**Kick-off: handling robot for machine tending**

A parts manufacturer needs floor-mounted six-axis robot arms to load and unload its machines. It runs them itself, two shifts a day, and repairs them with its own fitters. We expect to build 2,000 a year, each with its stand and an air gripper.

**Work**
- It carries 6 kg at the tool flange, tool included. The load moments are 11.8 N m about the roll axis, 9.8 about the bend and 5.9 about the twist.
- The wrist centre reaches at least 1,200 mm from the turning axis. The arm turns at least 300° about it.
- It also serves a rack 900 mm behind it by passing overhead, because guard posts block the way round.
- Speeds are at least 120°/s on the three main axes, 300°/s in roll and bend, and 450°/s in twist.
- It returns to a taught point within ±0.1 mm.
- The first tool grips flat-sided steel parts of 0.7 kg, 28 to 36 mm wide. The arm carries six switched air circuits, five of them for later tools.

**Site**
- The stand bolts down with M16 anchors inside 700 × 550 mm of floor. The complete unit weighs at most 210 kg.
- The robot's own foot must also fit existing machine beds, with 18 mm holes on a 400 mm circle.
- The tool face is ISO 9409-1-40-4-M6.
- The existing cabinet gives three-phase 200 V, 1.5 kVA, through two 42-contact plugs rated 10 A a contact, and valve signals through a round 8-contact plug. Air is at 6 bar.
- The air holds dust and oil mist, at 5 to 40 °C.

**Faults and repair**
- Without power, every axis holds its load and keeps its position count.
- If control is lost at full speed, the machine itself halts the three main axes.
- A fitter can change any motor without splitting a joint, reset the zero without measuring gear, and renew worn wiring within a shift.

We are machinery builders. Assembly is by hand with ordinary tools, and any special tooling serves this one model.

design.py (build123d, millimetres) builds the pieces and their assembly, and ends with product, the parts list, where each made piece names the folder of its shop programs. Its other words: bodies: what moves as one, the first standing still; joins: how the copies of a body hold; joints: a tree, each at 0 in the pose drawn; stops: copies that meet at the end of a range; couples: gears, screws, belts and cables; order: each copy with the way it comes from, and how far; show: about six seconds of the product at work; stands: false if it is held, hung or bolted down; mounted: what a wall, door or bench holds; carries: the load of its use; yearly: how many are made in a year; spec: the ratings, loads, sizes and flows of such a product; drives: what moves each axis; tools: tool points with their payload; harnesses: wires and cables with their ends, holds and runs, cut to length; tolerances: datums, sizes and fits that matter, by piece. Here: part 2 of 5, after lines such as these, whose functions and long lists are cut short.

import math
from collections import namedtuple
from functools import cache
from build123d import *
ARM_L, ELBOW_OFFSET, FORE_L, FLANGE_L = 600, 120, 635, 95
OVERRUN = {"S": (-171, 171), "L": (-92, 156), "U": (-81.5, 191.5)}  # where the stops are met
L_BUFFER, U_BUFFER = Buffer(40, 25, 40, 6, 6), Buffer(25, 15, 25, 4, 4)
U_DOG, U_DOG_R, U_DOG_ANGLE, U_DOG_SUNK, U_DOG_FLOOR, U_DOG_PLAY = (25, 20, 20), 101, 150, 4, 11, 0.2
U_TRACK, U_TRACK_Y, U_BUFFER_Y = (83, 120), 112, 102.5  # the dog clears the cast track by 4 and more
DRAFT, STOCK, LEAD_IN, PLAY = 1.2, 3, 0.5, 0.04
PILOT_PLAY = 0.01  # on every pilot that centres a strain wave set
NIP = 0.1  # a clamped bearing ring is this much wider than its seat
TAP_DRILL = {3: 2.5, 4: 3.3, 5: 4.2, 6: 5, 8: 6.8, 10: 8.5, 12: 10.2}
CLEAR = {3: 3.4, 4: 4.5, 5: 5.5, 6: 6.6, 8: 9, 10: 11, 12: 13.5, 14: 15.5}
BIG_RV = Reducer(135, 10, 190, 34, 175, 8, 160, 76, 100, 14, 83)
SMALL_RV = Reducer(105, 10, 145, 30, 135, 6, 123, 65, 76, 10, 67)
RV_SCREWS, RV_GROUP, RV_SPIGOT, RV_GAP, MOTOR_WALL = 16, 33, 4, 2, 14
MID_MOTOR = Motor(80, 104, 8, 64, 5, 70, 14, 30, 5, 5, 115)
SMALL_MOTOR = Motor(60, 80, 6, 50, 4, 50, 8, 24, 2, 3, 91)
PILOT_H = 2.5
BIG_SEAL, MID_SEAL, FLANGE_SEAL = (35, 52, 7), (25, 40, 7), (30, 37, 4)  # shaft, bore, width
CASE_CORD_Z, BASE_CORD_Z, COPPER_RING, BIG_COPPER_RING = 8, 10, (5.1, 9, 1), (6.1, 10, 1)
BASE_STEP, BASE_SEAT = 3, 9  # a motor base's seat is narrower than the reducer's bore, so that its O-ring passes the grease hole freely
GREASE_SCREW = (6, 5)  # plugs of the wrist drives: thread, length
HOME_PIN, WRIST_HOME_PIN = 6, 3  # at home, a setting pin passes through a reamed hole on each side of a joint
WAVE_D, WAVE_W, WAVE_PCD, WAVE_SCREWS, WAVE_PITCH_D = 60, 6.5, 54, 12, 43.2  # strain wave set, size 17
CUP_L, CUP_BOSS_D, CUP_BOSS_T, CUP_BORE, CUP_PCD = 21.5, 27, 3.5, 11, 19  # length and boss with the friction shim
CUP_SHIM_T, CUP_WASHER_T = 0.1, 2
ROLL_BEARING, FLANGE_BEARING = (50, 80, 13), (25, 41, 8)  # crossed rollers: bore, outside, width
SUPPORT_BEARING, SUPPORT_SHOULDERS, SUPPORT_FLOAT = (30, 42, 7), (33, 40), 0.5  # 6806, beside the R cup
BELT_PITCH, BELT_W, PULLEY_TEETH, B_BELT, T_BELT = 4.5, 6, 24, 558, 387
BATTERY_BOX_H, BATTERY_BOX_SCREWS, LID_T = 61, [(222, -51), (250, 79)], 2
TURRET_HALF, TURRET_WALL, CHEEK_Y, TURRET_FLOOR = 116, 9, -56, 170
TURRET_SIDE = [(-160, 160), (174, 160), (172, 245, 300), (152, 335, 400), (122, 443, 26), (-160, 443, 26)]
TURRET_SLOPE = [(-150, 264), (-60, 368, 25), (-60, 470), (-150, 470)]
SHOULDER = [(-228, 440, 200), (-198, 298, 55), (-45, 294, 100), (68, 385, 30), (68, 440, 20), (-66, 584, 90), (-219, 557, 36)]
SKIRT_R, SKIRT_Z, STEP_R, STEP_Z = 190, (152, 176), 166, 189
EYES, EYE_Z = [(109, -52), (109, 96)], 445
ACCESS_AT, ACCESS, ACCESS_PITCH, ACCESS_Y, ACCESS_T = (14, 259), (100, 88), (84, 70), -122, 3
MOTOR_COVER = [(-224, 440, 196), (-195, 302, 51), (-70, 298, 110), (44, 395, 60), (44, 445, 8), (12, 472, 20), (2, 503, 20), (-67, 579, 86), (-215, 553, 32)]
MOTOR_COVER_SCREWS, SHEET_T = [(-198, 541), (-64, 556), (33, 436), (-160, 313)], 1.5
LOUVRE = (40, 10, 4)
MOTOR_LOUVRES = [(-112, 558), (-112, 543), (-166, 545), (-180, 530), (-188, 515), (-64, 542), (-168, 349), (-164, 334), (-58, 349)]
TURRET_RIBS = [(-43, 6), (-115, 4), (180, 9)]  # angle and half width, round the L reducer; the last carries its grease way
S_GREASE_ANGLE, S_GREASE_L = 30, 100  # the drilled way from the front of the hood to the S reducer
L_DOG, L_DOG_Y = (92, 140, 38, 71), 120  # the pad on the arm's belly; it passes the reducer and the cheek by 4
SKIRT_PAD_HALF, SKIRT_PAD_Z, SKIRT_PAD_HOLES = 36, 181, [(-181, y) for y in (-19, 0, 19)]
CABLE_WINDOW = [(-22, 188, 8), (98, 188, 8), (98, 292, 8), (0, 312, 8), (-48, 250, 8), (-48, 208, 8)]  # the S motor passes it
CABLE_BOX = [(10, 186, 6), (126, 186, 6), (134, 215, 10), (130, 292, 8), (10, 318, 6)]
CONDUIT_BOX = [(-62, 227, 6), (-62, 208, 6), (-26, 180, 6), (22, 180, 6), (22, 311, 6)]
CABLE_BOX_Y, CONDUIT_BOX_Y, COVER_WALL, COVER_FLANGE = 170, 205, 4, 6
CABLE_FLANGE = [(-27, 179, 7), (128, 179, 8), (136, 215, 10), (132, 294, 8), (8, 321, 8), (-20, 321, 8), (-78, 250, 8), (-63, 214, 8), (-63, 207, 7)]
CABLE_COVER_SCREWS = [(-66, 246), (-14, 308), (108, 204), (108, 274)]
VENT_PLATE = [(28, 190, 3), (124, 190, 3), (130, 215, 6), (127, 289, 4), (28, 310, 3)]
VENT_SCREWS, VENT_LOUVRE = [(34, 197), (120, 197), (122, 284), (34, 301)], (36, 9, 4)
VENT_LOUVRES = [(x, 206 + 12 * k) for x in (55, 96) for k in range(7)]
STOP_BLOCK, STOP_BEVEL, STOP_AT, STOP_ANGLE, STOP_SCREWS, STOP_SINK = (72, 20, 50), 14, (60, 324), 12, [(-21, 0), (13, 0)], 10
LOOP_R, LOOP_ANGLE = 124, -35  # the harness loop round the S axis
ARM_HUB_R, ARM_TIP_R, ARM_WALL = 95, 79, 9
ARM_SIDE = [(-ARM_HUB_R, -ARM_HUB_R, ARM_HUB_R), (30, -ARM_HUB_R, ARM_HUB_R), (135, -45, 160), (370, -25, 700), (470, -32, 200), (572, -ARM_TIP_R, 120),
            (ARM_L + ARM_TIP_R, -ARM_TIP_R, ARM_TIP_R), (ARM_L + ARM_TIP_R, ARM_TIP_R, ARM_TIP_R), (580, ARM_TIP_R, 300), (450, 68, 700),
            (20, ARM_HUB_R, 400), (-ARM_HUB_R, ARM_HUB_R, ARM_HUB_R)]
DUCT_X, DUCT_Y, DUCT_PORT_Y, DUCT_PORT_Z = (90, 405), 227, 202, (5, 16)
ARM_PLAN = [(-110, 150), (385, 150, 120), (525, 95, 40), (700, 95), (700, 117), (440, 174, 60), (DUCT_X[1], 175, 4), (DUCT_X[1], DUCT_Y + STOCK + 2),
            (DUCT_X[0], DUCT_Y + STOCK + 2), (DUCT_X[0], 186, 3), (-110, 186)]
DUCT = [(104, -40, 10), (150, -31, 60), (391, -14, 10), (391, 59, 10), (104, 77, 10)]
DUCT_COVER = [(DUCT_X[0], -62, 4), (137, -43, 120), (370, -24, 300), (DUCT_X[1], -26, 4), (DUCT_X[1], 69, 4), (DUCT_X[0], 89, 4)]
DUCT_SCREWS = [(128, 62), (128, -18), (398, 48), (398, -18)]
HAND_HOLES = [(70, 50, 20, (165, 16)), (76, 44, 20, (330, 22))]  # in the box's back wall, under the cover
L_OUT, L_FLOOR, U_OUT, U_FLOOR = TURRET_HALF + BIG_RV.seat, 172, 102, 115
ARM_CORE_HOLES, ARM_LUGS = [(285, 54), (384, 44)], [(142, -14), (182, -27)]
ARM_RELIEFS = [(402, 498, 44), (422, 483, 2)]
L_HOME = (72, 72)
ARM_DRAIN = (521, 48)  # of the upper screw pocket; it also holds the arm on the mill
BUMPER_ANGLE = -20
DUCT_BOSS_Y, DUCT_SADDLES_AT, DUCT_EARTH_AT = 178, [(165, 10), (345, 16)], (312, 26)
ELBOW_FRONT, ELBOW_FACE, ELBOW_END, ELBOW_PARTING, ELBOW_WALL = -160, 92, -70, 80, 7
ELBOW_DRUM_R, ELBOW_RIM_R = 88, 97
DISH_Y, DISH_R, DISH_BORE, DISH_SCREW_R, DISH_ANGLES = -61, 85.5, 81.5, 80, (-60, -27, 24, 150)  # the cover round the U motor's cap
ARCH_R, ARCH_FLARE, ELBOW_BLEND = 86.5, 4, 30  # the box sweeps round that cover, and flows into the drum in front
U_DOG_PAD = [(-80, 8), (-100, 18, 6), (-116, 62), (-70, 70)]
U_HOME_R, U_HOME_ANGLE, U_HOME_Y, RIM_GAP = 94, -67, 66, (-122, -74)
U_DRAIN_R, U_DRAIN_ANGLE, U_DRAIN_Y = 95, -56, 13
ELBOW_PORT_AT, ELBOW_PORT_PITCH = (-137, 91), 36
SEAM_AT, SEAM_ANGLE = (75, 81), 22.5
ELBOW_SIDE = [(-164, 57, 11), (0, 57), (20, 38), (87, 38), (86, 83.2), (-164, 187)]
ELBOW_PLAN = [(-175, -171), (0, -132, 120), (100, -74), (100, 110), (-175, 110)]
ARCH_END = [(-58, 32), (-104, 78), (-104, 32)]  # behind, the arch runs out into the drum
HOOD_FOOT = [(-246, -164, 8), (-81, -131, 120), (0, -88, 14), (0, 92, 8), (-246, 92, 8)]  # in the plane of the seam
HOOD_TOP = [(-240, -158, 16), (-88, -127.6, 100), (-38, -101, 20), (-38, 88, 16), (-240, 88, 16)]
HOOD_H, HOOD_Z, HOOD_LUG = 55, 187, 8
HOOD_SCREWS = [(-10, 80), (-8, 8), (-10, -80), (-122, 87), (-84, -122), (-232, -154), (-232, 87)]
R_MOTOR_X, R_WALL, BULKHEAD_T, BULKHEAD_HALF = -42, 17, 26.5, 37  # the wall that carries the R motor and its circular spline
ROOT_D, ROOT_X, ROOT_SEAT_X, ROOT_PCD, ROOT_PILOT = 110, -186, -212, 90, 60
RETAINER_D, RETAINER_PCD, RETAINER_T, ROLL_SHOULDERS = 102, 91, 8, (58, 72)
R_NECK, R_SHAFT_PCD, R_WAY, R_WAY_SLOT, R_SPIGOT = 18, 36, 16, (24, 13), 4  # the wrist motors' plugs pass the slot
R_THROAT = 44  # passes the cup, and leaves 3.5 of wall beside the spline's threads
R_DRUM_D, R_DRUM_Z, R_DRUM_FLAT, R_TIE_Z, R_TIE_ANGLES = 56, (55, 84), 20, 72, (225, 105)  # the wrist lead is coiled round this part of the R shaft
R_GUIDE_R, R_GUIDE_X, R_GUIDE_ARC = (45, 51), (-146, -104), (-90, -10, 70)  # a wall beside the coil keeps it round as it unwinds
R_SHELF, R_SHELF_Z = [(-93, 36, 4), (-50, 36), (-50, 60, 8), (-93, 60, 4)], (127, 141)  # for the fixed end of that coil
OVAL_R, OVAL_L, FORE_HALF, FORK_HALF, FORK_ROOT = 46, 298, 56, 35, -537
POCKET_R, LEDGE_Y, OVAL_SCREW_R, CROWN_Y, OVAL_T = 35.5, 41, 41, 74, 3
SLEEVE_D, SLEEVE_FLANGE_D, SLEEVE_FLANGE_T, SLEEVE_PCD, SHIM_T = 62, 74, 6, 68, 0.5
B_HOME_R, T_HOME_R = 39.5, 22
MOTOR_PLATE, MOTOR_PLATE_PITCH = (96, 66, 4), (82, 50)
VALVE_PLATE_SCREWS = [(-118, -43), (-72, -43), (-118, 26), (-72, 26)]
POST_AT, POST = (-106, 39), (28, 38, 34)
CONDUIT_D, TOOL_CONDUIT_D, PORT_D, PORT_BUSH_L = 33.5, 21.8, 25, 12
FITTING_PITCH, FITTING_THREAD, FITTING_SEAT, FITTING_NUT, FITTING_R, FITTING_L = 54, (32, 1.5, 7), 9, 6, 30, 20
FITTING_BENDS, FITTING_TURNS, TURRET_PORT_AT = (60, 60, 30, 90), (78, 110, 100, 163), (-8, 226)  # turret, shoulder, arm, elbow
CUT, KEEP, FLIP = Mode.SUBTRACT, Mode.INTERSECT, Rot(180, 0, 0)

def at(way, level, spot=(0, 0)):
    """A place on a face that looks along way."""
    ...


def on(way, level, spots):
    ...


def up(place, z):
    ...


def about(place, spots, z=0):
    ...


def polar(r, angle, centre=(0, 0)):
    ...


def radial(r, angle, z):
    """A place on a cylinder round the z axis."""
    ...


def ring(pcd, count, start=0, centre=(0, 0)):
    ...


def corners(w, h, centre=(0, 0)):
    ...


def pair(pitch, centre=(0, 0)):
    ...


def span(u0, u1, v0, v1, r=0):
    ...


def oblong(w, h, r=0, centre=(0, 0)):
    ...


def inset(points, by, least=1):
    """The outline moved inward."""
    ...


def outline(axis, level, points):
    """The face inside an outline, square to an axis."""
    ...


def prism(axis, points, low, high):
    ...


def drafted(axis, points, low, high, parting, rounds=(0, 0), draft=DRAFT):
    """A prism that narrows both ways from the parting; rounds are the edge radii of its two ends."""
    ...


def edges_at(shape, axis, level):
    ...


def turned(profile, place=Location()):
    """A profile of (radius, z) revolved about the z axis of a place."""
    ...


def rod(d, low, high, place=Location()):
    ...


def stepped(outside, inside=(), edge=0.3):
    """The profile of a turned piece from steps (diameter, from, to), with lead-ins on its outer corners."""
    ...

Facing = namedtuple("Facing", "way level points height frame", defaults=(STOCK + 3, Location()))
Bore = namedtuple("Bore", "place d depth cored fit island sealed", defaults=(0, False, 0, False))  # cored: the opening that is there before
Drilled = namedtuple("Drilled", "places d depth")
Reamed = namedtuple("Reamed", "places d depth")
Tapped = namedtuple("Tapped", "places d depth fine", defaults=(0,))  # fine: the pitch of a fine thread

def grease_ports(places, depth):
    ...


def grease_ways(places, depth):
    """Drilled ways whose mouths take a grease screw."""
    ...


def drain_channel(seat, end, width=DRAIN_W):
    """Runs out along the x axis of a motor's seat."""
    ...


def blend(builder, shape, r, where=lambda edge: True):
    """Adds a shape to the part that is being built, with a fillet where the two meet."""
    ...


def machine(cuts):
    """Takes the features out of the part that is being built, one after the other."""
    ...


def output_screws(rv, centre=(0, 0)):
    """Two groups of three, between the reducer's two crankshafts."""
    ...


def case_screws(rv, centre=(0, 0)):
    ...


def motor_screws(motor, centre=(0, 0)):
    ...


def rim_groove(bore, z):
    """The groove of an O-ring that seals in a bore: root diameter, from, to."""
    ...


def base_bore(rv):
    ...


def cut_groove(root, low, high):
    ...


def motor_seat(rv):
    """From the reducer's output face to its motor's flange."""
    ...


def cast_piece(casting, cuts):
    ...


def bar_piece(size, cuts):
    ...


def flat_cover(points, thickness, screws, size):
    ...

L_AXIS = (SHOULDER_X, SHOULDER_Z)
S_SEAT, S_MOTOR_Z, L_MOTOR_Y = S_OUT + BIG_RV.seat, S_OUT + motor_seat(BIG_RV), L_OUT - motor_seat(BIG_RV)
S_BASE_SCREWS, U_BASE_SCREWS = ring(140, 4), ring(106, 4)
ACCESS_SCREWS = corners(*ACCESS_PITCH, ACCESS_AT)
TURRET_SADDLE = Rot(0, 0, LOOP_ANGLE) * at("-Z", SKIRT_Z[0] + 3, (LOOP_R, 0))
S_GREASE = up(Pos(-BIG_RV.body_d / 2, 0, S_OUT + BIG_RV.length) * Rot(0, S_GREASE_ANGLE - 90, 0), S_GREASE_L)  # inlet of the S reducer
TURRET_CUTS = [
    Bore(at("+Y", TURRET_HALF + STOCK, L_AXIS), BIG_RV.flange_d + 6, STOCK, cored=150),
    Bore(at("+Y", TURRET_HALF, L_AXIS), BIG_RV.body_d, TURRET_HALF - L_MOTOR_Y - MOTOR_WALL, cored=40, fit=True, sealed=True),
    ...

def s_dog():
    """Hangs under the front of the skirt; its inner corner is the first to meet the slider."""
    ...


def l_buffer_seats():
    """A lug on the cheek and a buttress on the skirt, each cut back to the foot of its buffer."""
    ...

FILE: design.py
@cache
def turret_casting():
    """The body and its core: a hood over the S motor, a round skirt, and the shoulder that carries the L drive."""
    half, grease_rib = TURRET_HALF, rod(20, 12 - S_GREASE_L, 0, S_GREASE)
    with BuildPart() as hood:
        add(drafted("Y", TURRET_SIDE, -half, half, 0))
        add(prism("X", TURRET_SLOPE, -200, 200), mode=CUT)
        fillet([e for e in edges_at(hood.part, "Y", -half) if e.center().Z > 290 and e.length > 200], 25)
        flanks = [f for f in hood.faces() if abs(f.normal_at().Y) > 0.3]
        rims = [e for f in flanks for e in f.edges()]
        fillet([e for e in rims if rims.count(e) == 1 and e.center().Z > 170], 20)
        add(turned([(0, 0), (148, 0, 8), (172, 70), (0, 70)], at("-Y", CHEEK_Y + 3, L_AXIS)), mode=CUT)
    with BuildPart() as skirt:
        add(rod(2 * SKIRT_R, 140, 200))
        add(drafted("Y", span(-200, 200, *SKIRT_Z), -200, 200, 0, draft=0.8) + drafted("Y", span(-195, -150, 165, SKIRT_PAD_Z), -SKIRT_PAD_HALF, SKIRT_PAD_HALF, 0), mode=KEEP)
        add(drafted("Y", span(-140, -97, 140, 190), L_OUT - 4, 200, L_OUT - 4, draft=-DRAFT), mode=CUT)  # the arm passes here as it sinks into its buffer
    with BuildPart() as ledge:
        add(drafted("Y", span(-183, -130, 234, 262, 5), -half - 1, half + 1, 0, (2, 2)))
        add([prism("Z", [(-185, side * 92), (-165, side * 120), (-185, side * 120)], 230, 270) for side in (-1, 1)], mode=CUT)
    with BuildPart() as step:
        add(rod(2 * STEP_R, 165, 200))
        add(drafted("Y", span(-112, 116, 150, STEP_Z), -200, -90, 0), mode=KEEP)
    with BuildPart() as hub:
        add(turned([(0, 80), (98, 80), (98, 160), (0, 160)]))
        add(drafted("Y", span(-110, 110, S_SEAT - STOCK - 2, 170), -110, 110, 0), mode=KEEP)
    with BuildPart() as body:
        add(skirt.part)
        blend(body, step.part, 3)
        add([hood.part, hub.part])
        blend(body, drafted("Y", SHOULDER, CHEEK_Y, half, 0, (2, 5)), 10, lambda edge: edge.center().X > 55 and edge.length > 50)
        add(drafted("Y", inset(MOTOR_COVER, -2), -130, CHEEK_Y, CHEEK_Y, draft=-6), mode=CUT)
        add(turned([(0, -2), (97, -2), (96, STOCK), (0, STOCK)], at("+Y", half, L_AXIS)))
        blend(body, drafted("Y", span(-143, -73, 555, 594, 4), -6, half - 4, 0, (2, 2)), 2)  # seat of the overrun switch
        add(drafted("Y", span(-126, -78, 555, 582, 4), CHEEK_Y + 1, 0, 0, (2, 0)))
        blend(body, ledge.part, 3)
        blend(body, drafted("Y", oblong(*ACCESS, 7, ACCESS_AT), ACCESS_Y, -66, ACCESS_Y, draft=-2), 2.5)
        blend(body, drafted("Y", span(42, 118, 180, 206, 2), -128, -105, -105), 2)
        add(drafted("Y", span(-23, 0, 165, 181, 2), -SKIRT_R + 2, -150, -150))  # zero mark
        add(drafted("Y", span(160, 181, 165, 184, 2), -34, 34, 0))
        blend(body, s_dog(), 1.5)
        add(grease_rib)
        add(l_buffer_seats())
        add(drafted("Y", oblong(10, 36, 4, (-57, 310)), half - 2.5, half + 1, half + 1, draft=20), mode=CUT)  # groove in the cheek
        add(drafted("Y", span(89, 129, 395, EYE_Z + 4, 6), EYES[0][1], half - 2, 0, (0, 3)))  # bar for the lifting eyes
        blend(body, turned([(0, 375), (8, 375), (16, 425, 20), (16, EYE_Z + 2), (0, EYE_Z + 3)], Pos(EYES[0]) * Rot(0, 0, 90)), 5, lambda edge: edge.center().Y < -54 and edge.center().Z < 440)
    with BuildPart() as room:
        add(drafted("Y", inset(TURRET_SIDE, TURRET_WALL), TURRET_WALL - half, half - TURRET_WALL, 0, (12, 12)))
        add(prism("X", inset(TURRET_SLOPE, -TURRET_WALL - 2), -200, 200), mode=CUT)
        add(prism("Z", oblong(400, 400), 100, TURRET_FLOOR + 2), mode=CUT)
        add(prism("Y", span(88, 140, 423, 460, 8), -half, half), mode=CUT)
        add(turned([(0, -12), (158, -12, 12), (186, 70), (0, 70)], at("-Y", CHEEK_Y, L_AXIS)), mode=CUT)
        add(prism("Y", inset(SHOULDER, TURRET_WALL), 40, half - TURRET_WALL))
        add(prism("Y", span(-135, -81, 550, 582, 4), 3, half - 13))
        add(turned([(0, 0), (99, 0, 4), (99, 80), (0, 80)], at("+Y", L_MOTOR_Y - STOCK, L_AXIS)), mode=CUT)
        add([prism("Z", span(90, 135, -w, w), 0, 80).moved(at("+Y", L_MOTOR_Y + 2, L_AXIS) * Rot(0, 0, angle)) for angle, w in TURRET_RIBS], mode=CUT)
        with BuildPart() as relief:
            add(turned([(98, 140), (150, 140), (150, TURRET_FLOOR - 8, 6), (98, TURRET_FLOOR - 8, 6)]))
            add(rod(30, -12, 2, TURRET_SADDLE), mode=CUT)
        with BuildPart() as motor_room:
            add(prism("Y", inset(MOTOR_COVER, 7, 6), CHEEK_Y - 20, L_MOTOR_Y - STOCK))
            add([turned([(0, -30), (10, -30), (10, 22, 6), (0, 22)], at("+Y", CHEEK_Y, spot)) for spot in MOTOR_COVER_SCREWS], mode=CUT)
        add(turned([(0, -10), (21, -10), (21, MOTOR_WALL + STOCK), (77, MOTOR_WALL + STOCK), (77, 80), (0, 80)], at("+Y", L_MOTOR_Y, L_AXIS)))
        add(turned([(0, 70), (77, 70), (77, S_MOTOR_Z - STOCK), (56, S_MOTOR_Z - STOCK), (56, 190), (0, 190)]))
        add(prism("Z", oblong(40, 64, 19, (LOOP_R, 0)), 130, 190))  # way of the harness
        add(prism("Y", oblong(66, 54, 10, ACCESS_AT), ACCESS_Y - 20, -80))
        add(prism("Y", CABLE_WINDOW, 90, half + 20))
        add(prism("X", [(half - 6, 365), (80, 405, 10), (80, 495), (half - 6, 495)], 14, 26), mode=CUT)  # rib behind the rear buffer's lug
        add([grease_rib, prism("Y", [(-128, 166), (-90, 144), (-90, 166)], -8, 8)], mode=CUT)
        add(prism("Y", span(6, 42, 395, 490, 6), -25, -13), mode=CUT)  # shelf for the saddle
    return body.part, room.part


def make_turret():
    return cast_piece(turret_casting(), TURRET_CUTS)


def make_access_plate():
    return flat_cover(oblong(*ACCESS, 7, ACCESS_AT), ACCESS_T, ACCESS_SCREWS, 4)


def louvres(spots, length, width, height):
    """Raises hoods from the sheet that is being built, open toward -y."""
    def hood(rise):
        sections = [outline("Z", z, span(z - length / 2, length / 2 - z, -width / 2, width / 2 - width * z / height)) for z in (0, rise)]
        return Solid.make_loft([section.outer_wire() for section in sections], ruled=True)

    add([hood(height - 0.5).moved(Pos(u, v, SHEET_T)) for u, v in spots])
    add([hood(height - 0.05).moved(Pos(u, v, 0)) for u, v in spots], mode=CUT)


MOTOR_WINDOWS = [oblong(168, 112, 0, L_AXIS), oblong(112, 168, 0, L_AXIS), span(-134, -86, 328, 380), span(-70, -24, 366, 410)]


def make_motor_cover():
    with BuildPart() as cover:
        add(flat_cover(MOTOR_COVER, SHEET_T, MOTOR_COVER_SCREWS, 5))
        for window in MOTOR_WINDOWS:
            add(prism("Z", window, -1, 3), mode=CUT)
        louvres(MOTOR_LOUVRES, *LOUVRE)
    return cover.part


def mirrored(points):
    """An outline as a sheet on a +y face sees it."""
    return [(-u, *rest) for u, *rest in points]


def make_vent_plate():
    with BuildPart() as plate:
        add(flat_cover(mirrored(VENT_PLATE), SHEET_T, mirrored(VENT_SCREWS), 4))
        louvres(mirrored(VENT_LOUVRES), *VENT_LOUVRE)
    return plate.part


TURRET_PORT = at("+Y", CONDUIT_BOX_Y, TURRET_PORT_AT) * Rot(0, 0, -90)
CABLE_COVER_CUTS = [
    Facing("-Y", TURRET_HALF, inset(CABLE_FLANGE, -10)),
    Drilled(on("-Y", TURRET_HALF, CABLE_COVER_SCREWS), CLEAR[5], COVER_FLANGE + 1),
    Drilled([TURRET_PORT], PORT_D, 12),
    Tapped(about(TURRET_PORT, pair(FITTING_PITCH)), 4, 9),
    Tapped(on("+Y", CABLE_BOX_Y, VENT_SCREWS), 4, 9),
]


@cache
def cable_cover_casting():
    low, floor = TURRET_HALF - 2, TURRET_HALF + COVER_FLANGE
    with BuildPart() as body:
        add(drafted("Y", CABLE_FLANGE, low, floor, low))
        blend(body, drafted("Y", CABLE_BOX, low + 1, CABLE_BOX_Y, low, (0, 2)), 1.5)
        add(drafted("Y", CONDUIT_BOX, low + 1, CONDUIT_BOX_Y, low, (0, 3)))
    with BuildPart() as room:
        add(prism("Y", inset(CABLE_BOX, COVER_WALL + 1, 4), floor, CABLE_BOX_Y - 7))
        add(prism("Y", [(-52, 220, 4), (-52, 210, 4), (-23, 187, 4), (16, 187, 4), (16, 288, 4)], floor, CONDUIT_BOX_Y - 7))
        add(prism("Y", [(-40, 204, 8), (96, 204, 8), (96, 276, 8), (10, 276, 8), (-40, 226, 8)], low - 15, CABLE_BOX_Y - 8))
        add(prism("Y", span(39, 115, 197, 281, 6), floor + 5, CABLE_BOX_Y + 15))
    return body.part, room.part


def make_cable_cover():
    return cast_piece(cable_cover_casting(), CABLE_COVER_CUTS)


STOP_BLOCK_CUTS = [*(Bore(at("+Z", STOP_BLOCK[2], spot), 11, STOP_SINK) for spot in STOP_SCREWS),
                   Drilled(on("+Z", STOP_BLOCK[2] - STOP_SINK, STOP_SCREWS), CLEAR[6], STOP_BLOCK[2] - STOP_SINK + 0.5),
                   Facing("+Z", 0, oblong(2 * STOP_BEVEL, STOP_BLOCK[1] + 4), STOP_BEVEL, Pos((STOP_BLOCK[0] - STOP_BEVEL) / 2, 0, STOP_BLOCK[2] - STOP_BEVEL / 2) * Rot(0, 45, 0))]


def make_stop_block():
    return bar_piece(STOP_BLOCK, STOP_BLOCK_CUTS)


def motor_base_profile(rv):
    seal_d, seal_w = MID_SEAL[1], MID_SEAL[2] + LEAD_IN
    return stepped([(base_bore(rv) - 2 * PLAY, 0, MOTOR_WALL)], [(seal_d, 0, seal_w), (32, seal_w, MOTOR_WALL - 3), (MID_MOTOR.pilot, MOTOR_WALL - 3, MOTOR_WALL)], LEAD_IN)


def motor_base_cuts(screws, drain):
    return [*(Bore(at("-Z", 0, spot), 10, 6) for spot in screws), Drilled(on("-Z", 6, screws), CLEAR[5], MOTOR_WALL - 5),
            drain_channel(at("+Z", MOTOR_WALL) * Rot(0, 0, drain), 54),
            Tapped(on("+Z", MOTOR_WALL, motor_screws(MID_MOTOR)), 5, 9)]  # blind, so that no grease passes


S_BASE_CUTS, U_BASE_CUTS = motor_base_cuts(S_BASE_SCREWS, 90), motor_base_cuts(U_BASE_SCREWS, U_DRAIN_ANGLE)


def motor_base(rv, cuts):
    with BuildPart() as disc:
        add(turned(motor_base_profile(rv)))
        cut_groove(*rim_groove(base_bore(rv), BASE_CORD_Z))
        machine(cuts)
    return disc.part


def make_s_motor_base():
    return motor_base(BIG_RV, S_BASE_CUTS)


def make_u_motor_base():
    return motor_base(SMALL_RV, U_BASE_CUTS)


# ================================================================ lower arm
U_AXIS = (ARM_L, 0)
ARM_PORTS = [at(way, x, (DUCT_PORT_Y, z)) * Rot(0, 0, -90) for way, x, z in zip(("-X", "+X"), DUCT_X, DUCT_PORT_Z)]
BUMPER, *TIP_SLOTS = (Pos(ARM_L, y, 0) * Rot(0, -BUMPER_ANGLE - angle, 0) * at("+X", ARM_TIP_R - 2) * Rot(0, 0, 90) for y, angle in ((112, 0), (105, -43), (105, 43)))
ARM_GREASE = [at("+Y", L_FLOOR), at("+Y", U_FLOOR, (ARM_L + 30, 0))]  # outlets of the L and U reducers
ARM_SADDLES, ARM_EARTH = [place * Rot(0, 0, -90) for place in on("+Y", DUCT_BOSS_Y, DUCT_SADDLES_AT)], at("+Y", DUCT_BOSS_Y, DUCT_EARTH_AT)
BACK_SLOPE = (ARM_PLAN[5][1] - ARM_PLAN[4][1]) / (ARM_PLAN[4][0] - ARM_PLAN[5][0])
POCKET_RIM_HOLES = [at("+Y", ARM_PLAN[4][1] + 0.5 + (ARM_PLAN[4][0] - x) * BACK_SLOPE, (x, z)) for x, z in [polar(72, angle, U_AXIS) for angle in (-58, 28, 96)]]
U_HOME = polar(U_HOME_R, U_HOME_ANGLE - 90, U_AXIS)
U_DOG_SEAT = Rot(0, -U_DOG_ANGLE, 0) * at("+Y", ELBOW_FACE - U_DOG_SUNK, (U_DOG_R, 0))
U_BUFFERS = [Pos(ARM_L, 0, 0) * Rot(0, 90 + angle, 0) * U_DOG_SEAT * up(at(way, 0, (0, U_BUFFER_Y - ELBOW_FACE + U_DOG_SUNK)), -U_DOG[1] / 2 - U_BUFFER.height)
             for way, angle in zip(("+Y", "-Y"), OVERRUN["U"])]
ARM_CUTS = [
    Facing("+Y", DUCT_Y, span(DUCT_X[0] - 15, DUCT_X[1] + 15, -80, 105)),
    Bore(at("+Y", L_FLOOR + STOCK + 1), 130, STOCK + 1),
    Bore(at("+Y", U_FLOOR + STOCK + 1, U_AXIS), 104, STOCK + 1),
    Tapped(on("+Y", DUCT_Y, DUCT_SCREWS), 4, ARM_WALL + 2),
    *(grease_ports([place], floor + 2) for place, floor in zip(ARM_GREASE, (L_FLOOR - L_OUT, U_FLOOR - U_OUT))),
    *(Bore(up(place, STOCK), 30, STOCK) for place in (*ARM_SADDLES, ARM_EARTH)),
    Tapped(ARM_SADDLES, 5, 10),
    Tapped([ARM_EARTH], 4, 9),
    Bore(at("-Y", L_OUT - RV_SPIGOT - STOCK - 1), 156, STOCK + 1),
    Bore(at("-Y", L_OUT - RV_SPIGOT), BIG_RV.out_d, RV_SPIGOT, fit=True),
    Bore(at("-Y", U_OUT - 9, U_AXIS), SMALL_RV.flange_d + 3, 6),
    Bore(at("-Y", U_OUT - 3, U_AXIS), SMALL_RV.out_d, 3, fit=True),
    Drilled(on("-Y", L_OUT, output_screws(BIG_RV)), CLEAR[BIG_RV.out_screw], L_FLOOR - L_OUT + 1),
    Drilled(on("-Y", U_OUT, output_screws(SMALL_RV, U_AXIS)), CLEAR[SMALL_RV.out_screw], U_FLOOR - U_OUT + 1),
    *(Bore(at("-Y", L_OUT - 6, spot), 24, 22) for spot in ARM_CORE_HOLES),
    Tapped(about(BUMPER, pair(12)), 4, 8),
    Tapped([at("-Y", L_DOG_Y, (107, 62))], 6, 12),
    Reamed([at("-Y", L_OUT, L_HOME)], HOME_PIN, 37),
    Reamed([at("-Y", 95, U_HOME)], HOME_PIN, 10),
    Reamed([at("-Y", U_TRACK_Y, ARM_DRAIN)], HOME_PIN, 22),
    Tapped(U_BUFFERS, U_BUFFER.screw, 10),
    Tapped(POCKET_RIM_HOLES, 4, 8),
    Drilled(ARM_PORTS, PORT_D, 16),
    Tapped([place for port in ARM_PORTS for place in about(port, pair(FITTING_PITCH))], 4, 9),
]


def u_lug():
    """The stretch of the U dog's track that stays full, between the two buffers"""
    ends = [(seat * Pos(u, 0, 0)).position for seat, reach in zip(U_BUFFERS, ((-28, 50), (50, -28))) for u in reach]
    with BuildPart() as lug:
        add(prism("Y", [(p.X, p.Z) for p in ends], U_BUFFER_Y - U_BUFFER.width / 2, 122))
        add(rod(2 * U_TRACK[1] - 2, 0, 130, at("+Y", 0, U_AXIS)), mode=KEEP)
        fillet(lug.edges().filter_by(Axis.Y), 2)
    return lug.part


@cache
def lower_arm_casting():
    """The body and its cores: a bowed box beam, closed against torsion, with the harness inside it and a screw pocket at each end."""
    with BuildPart() as body:
        add(prism("Y", ARM_SIDE, 80, 250))
        add(drafted("Z", ARM_PLAN, -110, 110, 0, draft=0.8), mode=KEEP)
        belly = [e for f in body.faces() if f.normal_at().Y < -0.5 for e in f.edges()]
        fillet([e for e in belly if belly.count(e) == 1], 3)
        blend(body, turned([(0, -5), (76, -5), (74, RV_SPIGOT + STOCK), (0, RV_SPIGOT + STOCK)], at("-Y", L_OUT)), 2.5)
        add(drafted("Z", span(305, 329, 151.5, 165, 2), 70, 81, 70, (0, 1)))  # zero mark
        near, far, low, high = L_DOG
        add(prism("Z", span(near, 2 * far, L_DOG_Y, L_OUT + 6, 3), low, high) & turned([(0, L_DOG_Y - 1), (far, L_DOG_Y - 1), (far + 22, L_OUT + 3), (0, L_OUT + 3)], at("+Y", 0)))
        add([prism("Z", [(x - 9, L_OUT + 2), (x - 8, L_OUT - 3, 1), (x + 2, L_OUT - 3, 2), (x + 12, L_OUT + 2)], z - 9, z + 9) for x, z in ARM_LUGS])
        add(u_lug())
    with BuildPart() as pocket:
        add(prism("Y", [(445, -10, 25), (585, -66, 90), (ARM_L + 64, -62, 60), (ARM_L + 64, 66, 62), (445, 56, 32)], 100, 200))
        add(prism("Z", [(436, 172), (542, U_FLOOR + STOCK, 20), (700, U_FLOOR + STOCK), (700, 210), (436, 210)], -90, 90), mode=KEEP)
    with BuildPart() as reliefs:
        add([prism("Y", span(start, end, z - 17, z + 17, 14), 80, 170) for start, end, z in ARM_RELIEFS])
        add(prism("Z", [(385, 158), (525, 103), (525, 70), (385, 70)], -90, 90), mode=KEEP)
        add(turned(span(*U_TRACK, 85, U_TRACK_Y, 3), at("+Y", 0, U_AXIS)))
        add(u_lug(), mode=CUT)
    with BuildPart() as room:
        add(drafted("Y", DUCT, L_OUT + ARM_WALL + 1, DUCT_Y - ARM_WALL, DUCT_Y - ARM_WALL, (6, 6), 0.5))
        add([prism("Y", oblong(*hole), DUCT_PORT_Y, DUCT_Y + 25) for hole in HAND_HOLES])
        add([turned([(0, -20), (13, -20), (11, 2), (0, 2)], place) for place in (*ARM_SADDLES, ARM_EARTH)], mode=CUT)
        add(turned([(0, 0), (70, 0, 4), (74, 30), (0, 30)], at("+Y", L_FLOOR + STOCK)))
        add([pocket.part, reliefs.part, prism("Z", oblong(44, 50), 0, 5).moved(BUMPER)])
        add(prism("Z", oblong(FITTING_PITCH + 14, 48, 14), 0, 35).moved(ARM_PORTS[0]))
        add([prism("Z", oblong(22, 3), 0, 5).moved(slot) for slot in TIP_SLOTS])
    return body.part, room.part


def make_lower_arm():
    return cast_piece(lower_arm_casting(), ARM_CUTS)


def make_duct_cover():
    return flat_cover(mirrored(DUCT_COVER), LID_T, mirrored(DUCT_SCREWS), 4)


# ================================================================ elbow housing
SEAM = Pos(SEAM_AT[0], 0, SEAM_AT[1]) * Rot(0, SEAM_ANGLE, 0)
R_AXIS = (0, ELBOW_OFFSET)
U_SEAT, U_MOTOR_Y = U_OUT - SMALL_RV.seat, U_OUT - motor_seat(SMALL_RV)
R_DRIVE, SPLINE_SCREWS, RETAINER_SCREWS = at("-X", R_MOTOR_X, R_AXIS), ring(WAVE_PCD, WAVE_SCREWS), ring(RETAINER_PCD, 8, 22.5)
DISH, DISH_SCREWS = at("-Y", DISH_Y), [polar(DISH_SCREW_R, angle) for angle in DISH_ANGLES]
FLANK_ANGLE = math.degrees(math.atan2(ELBOW_PLAN[1][1] - ELBOW_PLAN[0][1], ELBOW_PLAN[1][0] - ELBOW_PLAN[0][0]))
USER_PANEL = Pos(*ELBOW_PLAN[0], 89) * Rot(0, 0, FLANK_ANGLE) * Pos(64, 0, 0) * Rot(90, 0, 0)
USER_PLATE, USER_PLATE_SCREWS, USER_SOCKET_AT, USER_AIR_AT = oblong(86, 46, 3), corners(70, 34), (-14, -2), (18, 3)
RIM_HOLES = [polar(ELBOW_DRUM_R, angle) for angle in (-150, -37, -6, 26, 58, 90, 120)]
RIM_PAD_X, RIM_SCREW = ELBOW_RIM_R + 1, at("-Y", ELBOW_PARTING - 2.5, (-94, 27))
U_HOME_LUG = at("+Y", ELBOW_FACE, polar(U_HOME_R, U_HOME_ANGLE))
ELBOW_SADDLES = {"elbow": at("+Z", 70, (-104, 58)) * Rot(0, 0, 45), "flank": at("+Z", 70, (-86, -56)), "shelf": at("+Z", R_SHELF_Z[1], (-80, 46)) * Rot(0, 0, 172)}
ELBOW_PORT = at("+Y", ELBOW_FACE, ELBOW_PORT_AT)
ELBOW_PORT_SCREWS = corners(ELBOW_PORT_PITCH, ELBOW_PORT_PITCH)
REAR_PLUG = at("+X", 86, (-14, 53))
U_GREASE = Rot(0, 70, 0) * at("-Z", -ELBOW_DRUM_R - 0.3, (0, U_MOTOR_Y + MOTOR_WALL + RV_GAP))  # inlet of the U reducer
U_DRAIN = Rot(0, -U_DRAIN_ANGLE, 0) * at("+X", U_DRAIN_R, (U_DRAIN_Y, 0))  # under the motor base's channel: grease here tells of a worn seal
R_GREASE = [at("+Z", ELBOW_OFFSET + BULKHEAD_HALF, (R_MOTOR_X - 7, 7)), at("-Z", 59, (ELBOW_FRONT + ROLL_BEARING[2] / 2, 0))]  # to the gear and the roll bearing
SEAM_STRIPS = [span(-280, 30, 62, 112, 11), span(-280, 30, -190, -62, 11), span(-280, -228, -80, 80, 11), span(-34, 30, -80, 80, 11)]
R_PILOT = Bore(R_DRIVE * FLIP, SMALL_MOTOR.pilot, PILOT_H + 1, cored=R_THROAT, fit=True)

ELBOW_CUTS = [
    Facing("+Y", ELBOW_FACE, span(-185, 115, -115, 205)),
    Bore(at("+Y", ELBOW_FACE), SMALL_RV.flange_d + 1, ELBOW_FACE - U_SEAT, cored=110),
    Bore(at("+Y", U_SEAT), SMALL_RV.body_d, U_SEAT - U_MOTOR_Y - BASE_SEAT, cored=112, fit=True, sealed=True),
    Bore(at("+Y", U_MOTOR_Y + BASE_SEAT), base_bore(SMALL_RV), BASE_SEAT, cored=88, fit=True, sealed=True),
    Tapped(on("+Y", U_SEAT, case_screws(SMALL_RV)), 6, 12),
    Tapped(on("+Y", U_MOTOR_Y, U_BASE_SCREWS), 5, 10),
    Tapped(on("+Y", ELBOW_FACE, RIM_HOLES), 6, 10.2),
    Facing("+Z", 0, oblong(U_DOG[0] + 9.5, U_DOG[1] + U_DOG_PLAY, 4.5), U_DOG_SUNK, U_DOG_SEAT),
    Tapped([U_DOG_SEAT], 8, 21),
    Tapped([RIM_SCREW], 5, 9.5),
    Reamed([U_HOME_LUG], HOME_PIN, ELBOW_FACE - U_HOME_Y + 1),
    *(Facing("+Y", ELBOW_FACE - 1, oblong(3, 11, 1.5, (x, 83)), 1) for x in (15, 21)),  # zero mark
    Drilled([ELBOW_PORT], PORT_D, 13),
    Tapped(about(ELBOW_PORT, ELBOW_PORT_SCREWS), 4, 10),
    # The seats of the roll bearing, the circular spline and the motor are bored in line, from the front.
    Bore(at("-X", ELBOW_FRONT - STOCK - 1, R_AXIS), ROOT_D + 3, STOCK + 1 + NIP, cored=68),
    Bore(at("-X", ELBOW_FRONT + NIP, R_AXIS), ROLL_BEARING[1], ROLL_BEARING[2] - NIP, cored=68, fit=True),
    Bore(up(R_DRIVE, BULKHEAD_T), WAVE_D, BULKHEAD_T - R_WALL, cored=36, fit=True),
    Bore(up(R_DRIVE, R_WALL), R_THROAT, R_WALL + STOCK + 0.5, cored=36),
    R_PILOT,
    Tapped(about(at("-X", ELBOW_FRONT + NIP, R_AXIS), RETAINER_SCREWS), 4, 9.5),
    Tapped(about(R_DRIVE, SPLINE_SCREWS, R_WALL), 3, 10),
    Facing("+Z", ELBOW_OFFSET - 32, span(R_MOTOR_X, R_MOTOR_X + 26, -52, 52, 11), 2 * BULKHEAD_HALF),
    Tapped(about(R_DRIVE * FLIP, motor_screws(SMALL_MOTOR)), 4, 12),
    *grease_ways([up(R_GREASE[0], 0.5)], 19),
    *grease_ways([up(R_GREASE[1], 0.5)], 23),
    *(Facing("+Z", 0, strip, 8, SEAM) for strip in SEAM_STRIPS),
    Tapped(about(SEAM, HOOD_SCREWS), 4, 12),
    Tapped(list(ELBOW_SADDLES.values()), 5, 8.5),
    Tapped(about(DISH, DISH_SCREWS), 4, 8.5),
    Tapped([at("-X", ELBOW_FRONT - 1.5, (-54, 153))], 4, 5),
    Tapped(about(USER_PANEL, USER_PLATE_SCREWS), 4, 9.5),
    Drilled([REAR_PLUG * Pos(0, 0, 1)], 20, 12),
    Tapped(on("+X", RIM_PAD_X, [(85, z) for z in (-23, 19)]), 5, 8),
    Drilled([U_GREASE], CLEAR[6], 29),
    Drilled([U_DRAIN], CLEAR[6], 44),
    grease_ports([U_GREASE, up(U_DRAIN, 1)], 13),
]


def motor_arch(grow, start=DISH_Y):
    """The hollow that the box leaves round the U motor's cover."""
    flare = [(ARCH_R + grow + (DISH_Y - y) * math.tan(math.radians(ARCH_FLARE)), -y) for y in (start, -180)]
    return turned([(0, -start), *flare, (0, 180)], at("-Y", 0) * Rot(0, 0, -90))


@cache
def elbow_casting():
    """The body and its core: a drum round the U drive under a wide box for the R drive and the harness."""
    top, wall = ELBOW_FACE + STOCK, ELBOW_WALL
    half, crown = BULKHEAD_HALF, ELBOW_OFFSET + BULKHEAD_HALF
    bulkhead = prism("X", [(-half, 60), (half, 60), (half, crown, 14), (-half, crown, 14)], R_MOTOR_X - BULKHEAD_T, R_MOTOR_X + STOCK)
    shelf, dog_boss = prism("Z", R_SHELF, *R_SHELF_Z), turned([(0, -30), (10, -30, 5), (11, -9), (0, -9)], U_DOG_SEAT)
    guide = turned(span(*R_GUIDE_R, *R_GUIDE_X, 2), at("+X", 0, R_AXIS) * Rot(0, 0, 180)) & prism("X", [R_AXIS, *(polar(90, angle, R_AXIS) for angle in R_GUIDE_ARC)], ELBOW_FRONT, 0)
    with BuildPart() as rim_gap:
        add(drafted("Y", [(0, 0), *(polar(130, angle) for angle in RIM_GAP)], ELBOW_PARTING - 10, top + 1, ELBOW_PARTING, draft=-DRAFT))
        add(turned([(0, 60), (ELBOW_DRUM_R + 1, 60), (ELBOW_DRUM_R + 1.5, ELBOW_PARTING), (ELBOW_DRUM_R + 1, top + 5), (0, top + 5)], at("+Y", 0)), mode=CUT)
    with BuildPart() as body:
        add(drafted("Y", ELBOW_SIDE, -180, top, ELBOW_PARTING))
        add(prism("Z", ELBOW_PLAN, -10, 200), mode=KEEP)
        add(motor_arch(0), mode=CUT)
        flank = [e for f in body.faces() if f.normal_at().Y < -0.7 and f.center().Y < ELBOW_END - 12 for e in f.edges()]
        rims = [e for e in flank if flank.count(e) == 1 and e.center().X < 75 and (SEAM.inverse() * Pos(e.center())).position.Z < -3]
        fillet(rims, 3)
        add(prism("X", ARCH_END, 0, 100), mode=CUT)
        waist = [(-ELBOW_DRUM_R, 0), (ELBOW_DRUM_R, 0), (ELBOW_DRUM_R, 82), (-125, 100), (-125, 58), (-ELBOW_DRUM_R, 57, ELBOW_BLEND)]
        add(drafted("Y", waist, DISH_Y, top, ELBOW_PARTING))
        add(turned([(0, DISH_Y), (ELBOW_DRUM_R - 2.3, DISH_Y), (ELBOW_DRUM_R + 1, ELBOW_PARTING - 2, 4),
                    (ELBOW_RIM_R, ELBOW_PARTING - 2), (ELBOW_RIM_R + 0.3, ELBOW_PARTING), (ELBOW_RIM_R, top), (0, top)], at("+Y", 0) * Rot(0, 0, -90)))
        add(rim_gap.part, mode=CUT)
        add([turned([(0, 60), (7, 60, 6), (8, ELBOW_PARTING), (0, ELBOW_PARTING)], at("+Y", 0, spot)) for spot in RIM_HOLES[:3]])
        add([drafted("Y", pad, ELBOW_PARTING - 2.5, top, ELBOW_PARTING) for pad in (U_DOG_PAD, span(84, RIM_PAD_X, -29, 25, 2))])
        add(drafted("Y", span(80, U_HOME_R + 7, -8, 8, 5), U_HOME_Y, top, ELBOW_PARTING, (2, 0)).moved(Rot(0, -U_HOME_ANGLE, 0)))
        add(drafted("Y", span(78, U_DRAIN_R + 0.9, -10, 10, 4), U_DRAIN_Y - 8, ELBOW_PARTING - 1, ELBOW_PARTING - 1, (2, 0), 0.8).moved(Rot(0, -U_DRAIN_ANGLE, 0)))
        add(drafted("Y", span(82, ELBOW_DRUM_R + 1, 46, 52, 2), 22, top, ELBOW_PARTING))  # bead across the back
        add([bulkhead, shelf, guide, dog_boss])
    with BuildPart() as room:
        add(prism("Y", [(ELBOW_FRONT + wall + 1, 70, 5), (78, 70), (ELBOW_FRONT + wall + 1, 164)], -180, ELBOW_FACE - wall - 1))
        add(prism("Z", inset(ELBOW_PLAN, wall), 0, 200), mode=KEEP)
        add(prism("Z", inset(HOOD_FOOT, 15, 8), -12, 25).moved(SEAM))
        add(motor_arch(wall, DISH_Y + wall), mode=CUT)
        add(rod(104, -17, 10, at("-X", ELBOW_FRONT, R_AXIS)), mode=CUT)
        add([prism("Y", corner, ELBOW_END + 16, ELBOW_FACE - wall - 1) for corner in (span(-79, 79, 36, 57, 4), span(-46, 79, 36, 71, 4))])
        add(rod(158, 5, 100, at("+Y", 0)), mode=CUT)
        add(turned([(0, DISH_Y + wall), (77, DISH_Y + wall, 6), (78, 5, 4), (0, 5)], at("+Y", 0) * Rot(0, 0, 90)))
        add([bulkhead, shelf, guide, dog_boss], mode=CUT)
        add(prism("Y", oblong(92, 92, 22), -100, 30))  # way of the U motor
        add([rod(d - 2 * STOCK, y + STOCK, top + 20, at("+Y", 0)) for d, y in ((base_bore(SMALL_RV), U_MOTOR_Y), (SMALL_RV.flange_d, U_SEAT))])
        add([rod(ROLL_SHOULDERS[1], -25, 25, at("-X", ELBOW_FRONT, R_AXIS)), rod(R_THROAT - 2 * STOCK, -10, 40, R_DRIVE), rod(WAVE_D - 2 * STOCK, R_WALL + STOCK, 40, R_DRIVE)])
        add(prism("Z", oblong(60, 30, 8, (0, -1)), -15, 20).moved(USER_PANEL))
    return body.part, room.part


def make_elbow_housing():
    return cast_piece(elbow_casting(), ELBOW_CUTS)


U_DOG_CUTS = [Bore(at("+Z", U_DOG[2]), 14, U_DOG[2] - U_DOG_FLOOR), Drilled([at("+Z", U_DOG_FLOOR)], CLEAR[8], U_DOG_FLOOR + 0.5)]


def make_u_dog():  # the walls of its pocket take the blow
    return bar_piece(U_DOG, U_DOG_CUTS)


DISH_T = DISH_Y - ELBOW_END
U_COVER_CUTS = [Drilled(on("-Z", 0, DISH_SCREWS), CLEAR[4], DISH_T + 1)]


@cache
def u_motor_cover_casting():
    """A dished ring that fits closely round the motor's cap. With it off, the motor comes out under the arch."""
    bore = DISH_BORE / 2
    with BuildPart() as body:
        add(turned([(bore, 0), (DISH_R, 0), (DISH_R - 0.3, DISH_T, 1.5), (75, DISH_T, 6), (bore + 0.1, 3)], Rot(0, 0, 90)))
    with BuildPart() as hollow:
        add(turned([(44, -1), (75.2, -1), (75, DISH_T - 3.5, 1.5), (44, 0)], Rot(0, 0, 90)))
    return body.part, hollow.part


def make_u_motor_cover():
    return cast_piece(u_motor_cover_casting(), U_COVER_CUTS)


POST_PLACE = SEAM.inverse() * at("+Z", HOOD_Z, POST_AT)
POST_SCREWS = [(0, -14), (0, 14)]
HOOD_CUTS = [
    Facing("-Z", 0, inset(HOOD_FOOT, -12)),
    Drilled(on("-Z", 0, HOOD_SCREWS), CLEAR[4], HOOD_LUG + 1),
    Tapped(on("+Z", HOOD_H, VALVE_PLATE_SCREWS), 5, 14),
    Tapped(about(POST_PLACE, POST_SCREWS), 4, 7),
]


def hood_form(wall, low):
    """The hood's outside, or with a wall its inside."""
    with BuildPart() as form:
        add(Solid.make_loft([outline("Z", z, inset(points, wall, 4)).outer_wire() for z, points in ((low, HOOD_FOOT), (HOOD_H - wall, HOOD_TOP))], ruled=True))
        add(prism("Z", oblong(600, 600), HOOD_Z - wall, 300).moved(SEAM.inverse()), mode=CUT)
        fillet(max(edges_at(form.part, "Z", HOOD_H - wall), key=lambda e: e.length), 60 - wall)
        roof = [f for f in form.faces() if f.normal_at().Z > 0.9]
        rims = [e for f in roof for e in f.edges()]
        fillet([e for e in rims if rims.count(e) == 1], 10 - wall)
    return form.part


@cache
def elbow_cover_casting():
    recess = span(-122, -53, ELBOW_FACE - 3, 110, 2)
    with BuildPart() as inside:
        add(hood_form(COVER_WALL + 1, -2.5))
        add([turned([(0, -5), (13, -5), (17, 70), (0, 70)], Pos(spot)) for spot in HOOD_SCREWS], mode=CUT)
        add([turned([(0, HOOD_H - 12), (6, HOOD_H - 12), (8, HOOD_H), (0, HOOD_H)], Pos(spot)) for spot in VALVE_PLATE_SCREWS], mode=CUT)
        add(drafted("Z", inset(recess, -4), -5, 70, -5, draft=-4), mode=CUT)
    with BuildPart() as body:
        add(hood_form(0, -2))
        add([turned([(0, HOOD_LUG), (9.5, HOOD_LUG, 2), (12, 70), (0, 70)], Pos(spot)) for spot in HOOD_SCREWS], mode=CUT)
        add(drafted("Z", recess, HOOD_LUG, 70, HOOD_LUG, draft=-4), mode=CUT)
    return body.part, inside.part


def make_elbow_cover():
    return cast_piece(elbow_cover_casting(), HOOD_CUTS)


def make_user_plate():
    with BuildPart() as plate:
        add(flat_cover(USER_PLATE, LID_T, USER_PLATE_SCREWS, 4))
        with Locations(USER_SOCKET_AT):
            Hole(11.25)
        with Locations(USER_AIR_AT):
            Hole(6.25)
    return plate.part


# ================================================================ R drive, along z from the motor's flange
R_SPLINE = R_WALL + WAVE_W
R_CUP = R_SPLINE + CUP_L
R_BEARING, R_FRONT, R_ROOT = R_MOTOR_X - ELBOW_FRONT - ROLL_BEARING[2], R_MOTOR_X - ELBOW_FRONT, R_MOTOR_X - ROOT_X
R_CASE_END, R_SUPPORT, R_CASE_NOSE = R_CUP + 3.5, R_CUP + 2.5, R_DRUM_Z[0] - 1
R_SUPPORT_FLOOR, R_SUPPORT_END = R_SUPPORT - SUPPORT_FLOAT, R_SUPPORT + SUPPORT_BEARING[2]
CUP_SCREWS, R_SHAFT_SCREWS = ring(CUP_PCD, 6), [polar(R_SHAFT_PCD / 2, angle) for angle in (-25, 50, 130, 205)]
R_WIRE_WAY = oblong(*R_WAY_SLOT, R_WAY_SLOT[1] / 2, (0, -R_WAY))


def turned_piece(profile, cuts=()):
    with BuildPart() as piece:
        revolve(outline("Y", 0, profile), axis=Axis.Z)
        machine(cuts)
    return piece.part


# The ball bearing in the case's nose keeps the cup centred under the forearm's moment; its outer ring floats, as the roll bearing locates the shaft.
# The case keeps the grease close round the cup. That bearing's contact seals shut one end, the motor's own seal the other,
# and case, spline and motor are bedded on liquid gasket.
R_CASE = stepped([(WAVE_D - PILOT_PLAY, R_SPLINE, BULKHEAD_T + 1.5), (WAVE_D + 4, BULKHEAD_T + 1.5, R_CASE_END), (47, R_CASE_END, R_CASE_NOSE)],
                 [(46, R_SPLINE, R_CUP + 1), (SUPPORT_SHOULDERS[1], R_CUP + 1, R_SUPPORT_FLOOR), (SUPPORT_BEARING[1], R_SUPPORT_FLOOR, R_CASE_NOSE)])
R_VENT = radial(WAVE_D / 2 + 2, -75, R_CUP - 7)
R_CASE_CUTS = [Drilled(on("+Z", R_CASE_END, SPLINE_SCREWS), CLEAR[3], R_CASE_END - R_SPLINE + 0.5), *grease_ways([R_VENT], 11)]


def make_r_gear_case():
    return turned_piece(R_CASE, R_CASE_CUTS)


R_SHAFT = stepped([(CUP_BORE - PILOT_PLAY, R_CUP - 3, R_CUP), (CUP_BOSS_D, R_CUP, R_CUP + 1), (SUPPORT_BEARING[0], R_CUP + 1, R_SUPPORT_END),
                   (SUPPORT_SHOULDERS[0], R_SUPPORT_END, R_DRUM_Z[0]), (R_DRUM_D, *R_DRUM_Z), (R_NECK, R_DRUM_Z[1], R_BEARING - 7),
                   (ROLL_SHOULDERS[0], R_BEARING - 7, R_BEARING), (ROLL_BEARING[0], R_BEARING, R_BEARING + R_SPIGOT)])  # the spigot centres the cup on the bearing
R_DRUM_SADDLES = [radial(R_DRUM_FLAT, angle, R_TIE_Z) * Rot(0, 0, 90) for angle in R_TIE_ANGLES]
R_SHAFT_CUTS = [Tapped(on("-Z", R_CUP, CUP_SCREWS), 3, 7.5), Tapped(on("+Z", R_BEARING + R_SPIGOT, R_SHAFT_SCREWS), 5, R_SPIGOT + 9),
                Facing("+Z", R_BEARING - 8, R_WIRE_WAY, R_SPIGOT + 8),
                *(Facing("+Z", 0, span(-14, 18, -10, 10, 5.5), R_DRUM_D / 2 - R_DRUM_FLAT + 1, saddle) for saddle in R_DRUM_SADDLES), Tapped(R_DRUM_SADDLES, 5, 9)]


def make_r_shaft():
    return turned_piece(R_SHAFT, R_SHAFT_CUTS)


def cup_ring(thickness):
    """A ring with the holes of a flexspline's boss."""
    with BuildPart() as washer:
        with BuildSketch():
            Circle(CUP_BOSS_D / 2)
            Circle(CUP_BORE / 2 + 0.25, mode=CUT)
            with Locations(CUP_SCREWS):
                Circle(CLEAR[3] / 2, mode=CUT)
        extrude(amount=thickness)
    return washer.part


def make_cup_washer():
    return cup_ring(CUP_WASHER_T)


# The retainer clamps the bearing's split ring, and with the hub's skirt and boss it makes a labyrinth before the bearing's seal.
R_HOME_Z, HUB_RECESS = R_FRONT + 5, RETAINER_T + 4
R_RETAINER = stepped([(RETAINER_D, R_FRONT, R_FRONT + RETAINER_T)], [(ROLL_SHOULDERS[1], R_FRONT, R_FRONT + 1), (ROLL_SHOULDERS[0] + 1, R_FRONT + 1, R_FRONT + RETAINER_T)])
R_RETAINER_CUTS = [Drilled(on("+Z", R_FRONT + RETAINER_T, RETAINER_SCREWS), CLEAR[4], RETAINER_T + 1), Reamed([radial(RETAINER_D / 2, 90, R_HOME_Z)], WRIST_HOME_PIN, 6)]


def make_r_retainer():
    return turned_piece(R_RETAINER, R_RETAINER_CUTS)


ROOT_SCREWS = [polar(ROOT_PCD / 2, 45 + 90 * k + side * 13) for k in range(4) for side in (-1, 1)]
HUB_PLUG = radial(ROOT_D / 2, -108, R_ROOT - 6)
R_HUB = stepped([(ROLL_BEARING[0], R_BEARING + R_SPIGOT + NIP, R_FRONT), (ROLL_SHOULDERS[0], R_FRONT, R_FRONT + 1), (ROOT_D, R_FRONT + 1, R_ROOT),
                 (ROOT_PILOT - PLAY, R_ROOT, R_ROOT + 3)], edge=0.4)
R_HUB_CUTS = [
    Bore(at("-Z", R_FRONT + 1), RETAINER_D + 1, HUB_RECESS, island=ROLL_SHOULDERS[0]),
    Tapped(on("+Z", R_ROOT, ROOT_SCREWS), 6, 15),
    Drilled(on("+Z", R_ROOT + 3, R_SHAFT_SCREWS), CLEAR[5], R_ROOT - R_BEARING + 4),
    Facing("+Z", R_BEARING + R_SPIGOT - 0.5, R_WIRE_WAY, R_ROOT - R_BEARING),
    Reamed([radial(ROOT_D / 2, 90, R_HOME_Z)], WRIST_HOME_PIN, 5),
    Tapped([HUB_PLUG], GREASE_SCREW[0], GREASE_SCREW[1] + 2),
]


def make_r_hub():
    return turned_piece(R_HUB, R_HUB_CUTS)


# ================================================================ forearm
B_AXIS, OVAL_MID = (-FORE_L, 0), OVAL_L / 2 - FORE_L
B_MOTOR_X, T_MOTOR_X = ((belt - PULLEY_TEETH * BELT_PITCH) / 2 - FORE_L for belt in (B_BELT, T_BELT))
OVAL_SCREWS = [(OVAL_L * (k / 4 - 0.5), side * OVAL_SCREW_R) for k in range(5) for side in (-1, 1)] + pair(OVAL_L + 2 * OVAL_SCREW_R)
SLEEVE_SCREWS = ring(SLEEVE_PCD, 8, 22.5)
NECK_SADDLE = at("+Y", -32, (-322, 0)) * Rot(0, 0, 90)


def oval(r, centre=(OVAL_MID, 0)):
    return oblong(OVAL_L + 2 * r, 2 * r, r, centre)


def cheek_cuts(way, side, motor_x, seat_depth):
    return [Facing(way, side * FORE_HALF, oval(OVAL_R + 3)),
            Facing(way, side * LEDGE_Y, oval(POCKET_R), FORE_HALF - LEDGE_Y),
            Bore(at(way, side * FORE_HALF, B_AXIS), SLEEVE_FLANGE_D + 1, FORE_HALF - LEDGE_Y, cored=60),
            Bore(at(way, side * LEDGE_Y, B_AXIS), SLEEVE_D, seat_depth, cored=54, fit=True),
            Tapped(about(at(way, side * FORE_HALF, (OVAL_MID, 0)), OVAL_SCREWS), 4, 8),
            Drilled(about(at(way, side * FORE_HALF, (OVAL_MID, 0)), OVAL_SCREWS[:2]), TAP_DRILL[4], FORE_HALF - FORK_HALF + 1),
            Tapped(about(at(way, side * LEDGE_Y, B_AXIS), SLEEVE_SCREWS), 3, 9.5),
            Tapped(on(way, side * LEDGE_Y, corners(*MOTOR_PLATE_PITCH, (motor_x, 0))), 4, 8)]


FORK_GAP = span(-FORE_L - OVAL_R - 25, FORK_ROOT - 8, -FORK_HALF, FORK_HALF, 11)
FOREARM_CUTS = [
    *cheek_cuts("-Y", -1, B_MOTOR_X, 2 * LEDGE_Y + STOCK), *cheek_cuts("+Y", 1, T_MOTOR_X, 0.6),  # both seats are bored in line from one side
    Facing("+Z", -1, FORK_GAP, OVAL_R + 3), Facing("-Z", 0, FORK_GAP, OVAL_R + 2),
    Bore(at("+X", ROOT_X + STOCK), ROOT_D + 6, STOCK, cored=50),
    Bore(at("+X", ROOT_X), ROOT_PILOT, 4, cored=50, fit=True),
    Drilled(on("+X", ROOT_X, ROOT_SCREWS), CLEAR[6], ROOT_X - ROOT_SEAT_X + 1),
    Reamed([at("-Y", -LEDGE_Y, (B_HOME_R - FORE_L, 0))], WRIST_HOME_PIN, LEDGE_Y - FORK_HALF + 3),
    Tapped([NECK_SADDLE], 5, 11),
]


@cache
def forearm_casting():
    """The body and its core: an oval box that ends in a fork, on a ribbed neck."""
    with BuildPart() as scallops:
        add([prism("X", oblong(60, 60, 4, spot), -320, ROOT_SEAT_X) for spot in corners(86, 86)])
        add(turned([(0, -330), (42, -330), (37, -270, 200), (37, -200), (0, -200)], at("+X", 0)), mode=CUT)
    with BuildPart() as body:
        add(turned([(0, -335), (39, -335), (41, -300, 150), (ROOT_D / 2, -222, 100), (ROOT_D / 2, ROOT_X + STOCK), (0, ROOT_X + STOCK)], at("+X", 0) * Rot(0, 0, 90)))
        add(scallops.part, mode=CUT)
        add(drafted("Y", oval(OVAL_R + 1), -FORE_HALF - STOCK, FORE_HALF + STOCK, 0, draft=1))
    with BuildPart() as room:
        add(prism("Y", oval(POCKET_R - 1.5), -FORE_HALF - 20, FORE_HALF + 20))
        ledge = LEDGE_Y + 2
        add(prism("Z", span(-700, T_MOTOR_X - 34, -ledge, ledge), -50, 50), mode=CUT)
        add([prism("Z", oblong(16, 14, 2, (x, 7 - ledge)), -50, 50) for x, _ in pair(84, (B_MOTOR_X, 0))], mode=CUT)
        lug = oblong(16, 14, 2, (T_MOTOR_X + 42, ledge - 7))
        add([prism("Z", lug, 19, 50), prism("Z", lug, -50, -19)], mode=CUT)  # the T motor goes in and out between them with its plugs on
        add(prism("Z", span(-332, -295, -ledge, -32, 2), -50, 50), mode=CUT)  # shelf for the saddle
        add(prism("Z", inset(FORK_GAP, 2), -70, 70))
        add(rod(SLEEVE_D - 2 * STOCK, -50, 50, at("+Y", 0, B_AXIS)))
        add(rod(54, -330, ROOT_X + 25, at("+X", 0)))
    return body.part, room.part


def make_forearm():
    return cast_piece(forearm_casting(), FOREARM_CUTS)


def side_cover_form(wall):
    """The crown of a side cover, or with a wall the room under it."""
    return drafted("Z", oval(POCKET_R + 1.5 - wall, (0, 0)), -1 if wall else 1, CROWN_Y - FORE_HALF - wall, -1, (0, 6 - wall), 12)


def side_cover_casting():
    """Its rim is bedded on liquid gasket."""
    with BuildPart() as body:
        add(drafted("Z", oval(OVAL_R, (0, 0)), 0, OVAL_T, 0, (0, 1), 2))
        blend(body, side_cover_form(0), 0.8)
    return body.part, side_cover_form(OVAL_T)


def make_side_cover():
    return cast_piece(side_cover_casting(), [Drilled(on("-Z", 0, OVAL_SCREWS), CLEAR[4], OVAL_T)])


MOTOR_PLATE_CUTS = [Tapped(on("+Z", MOTOR_PLATE[2], motor_screws(SMALL_MOTOR)), 4, MOTOR_PLATE[2] + 2)]
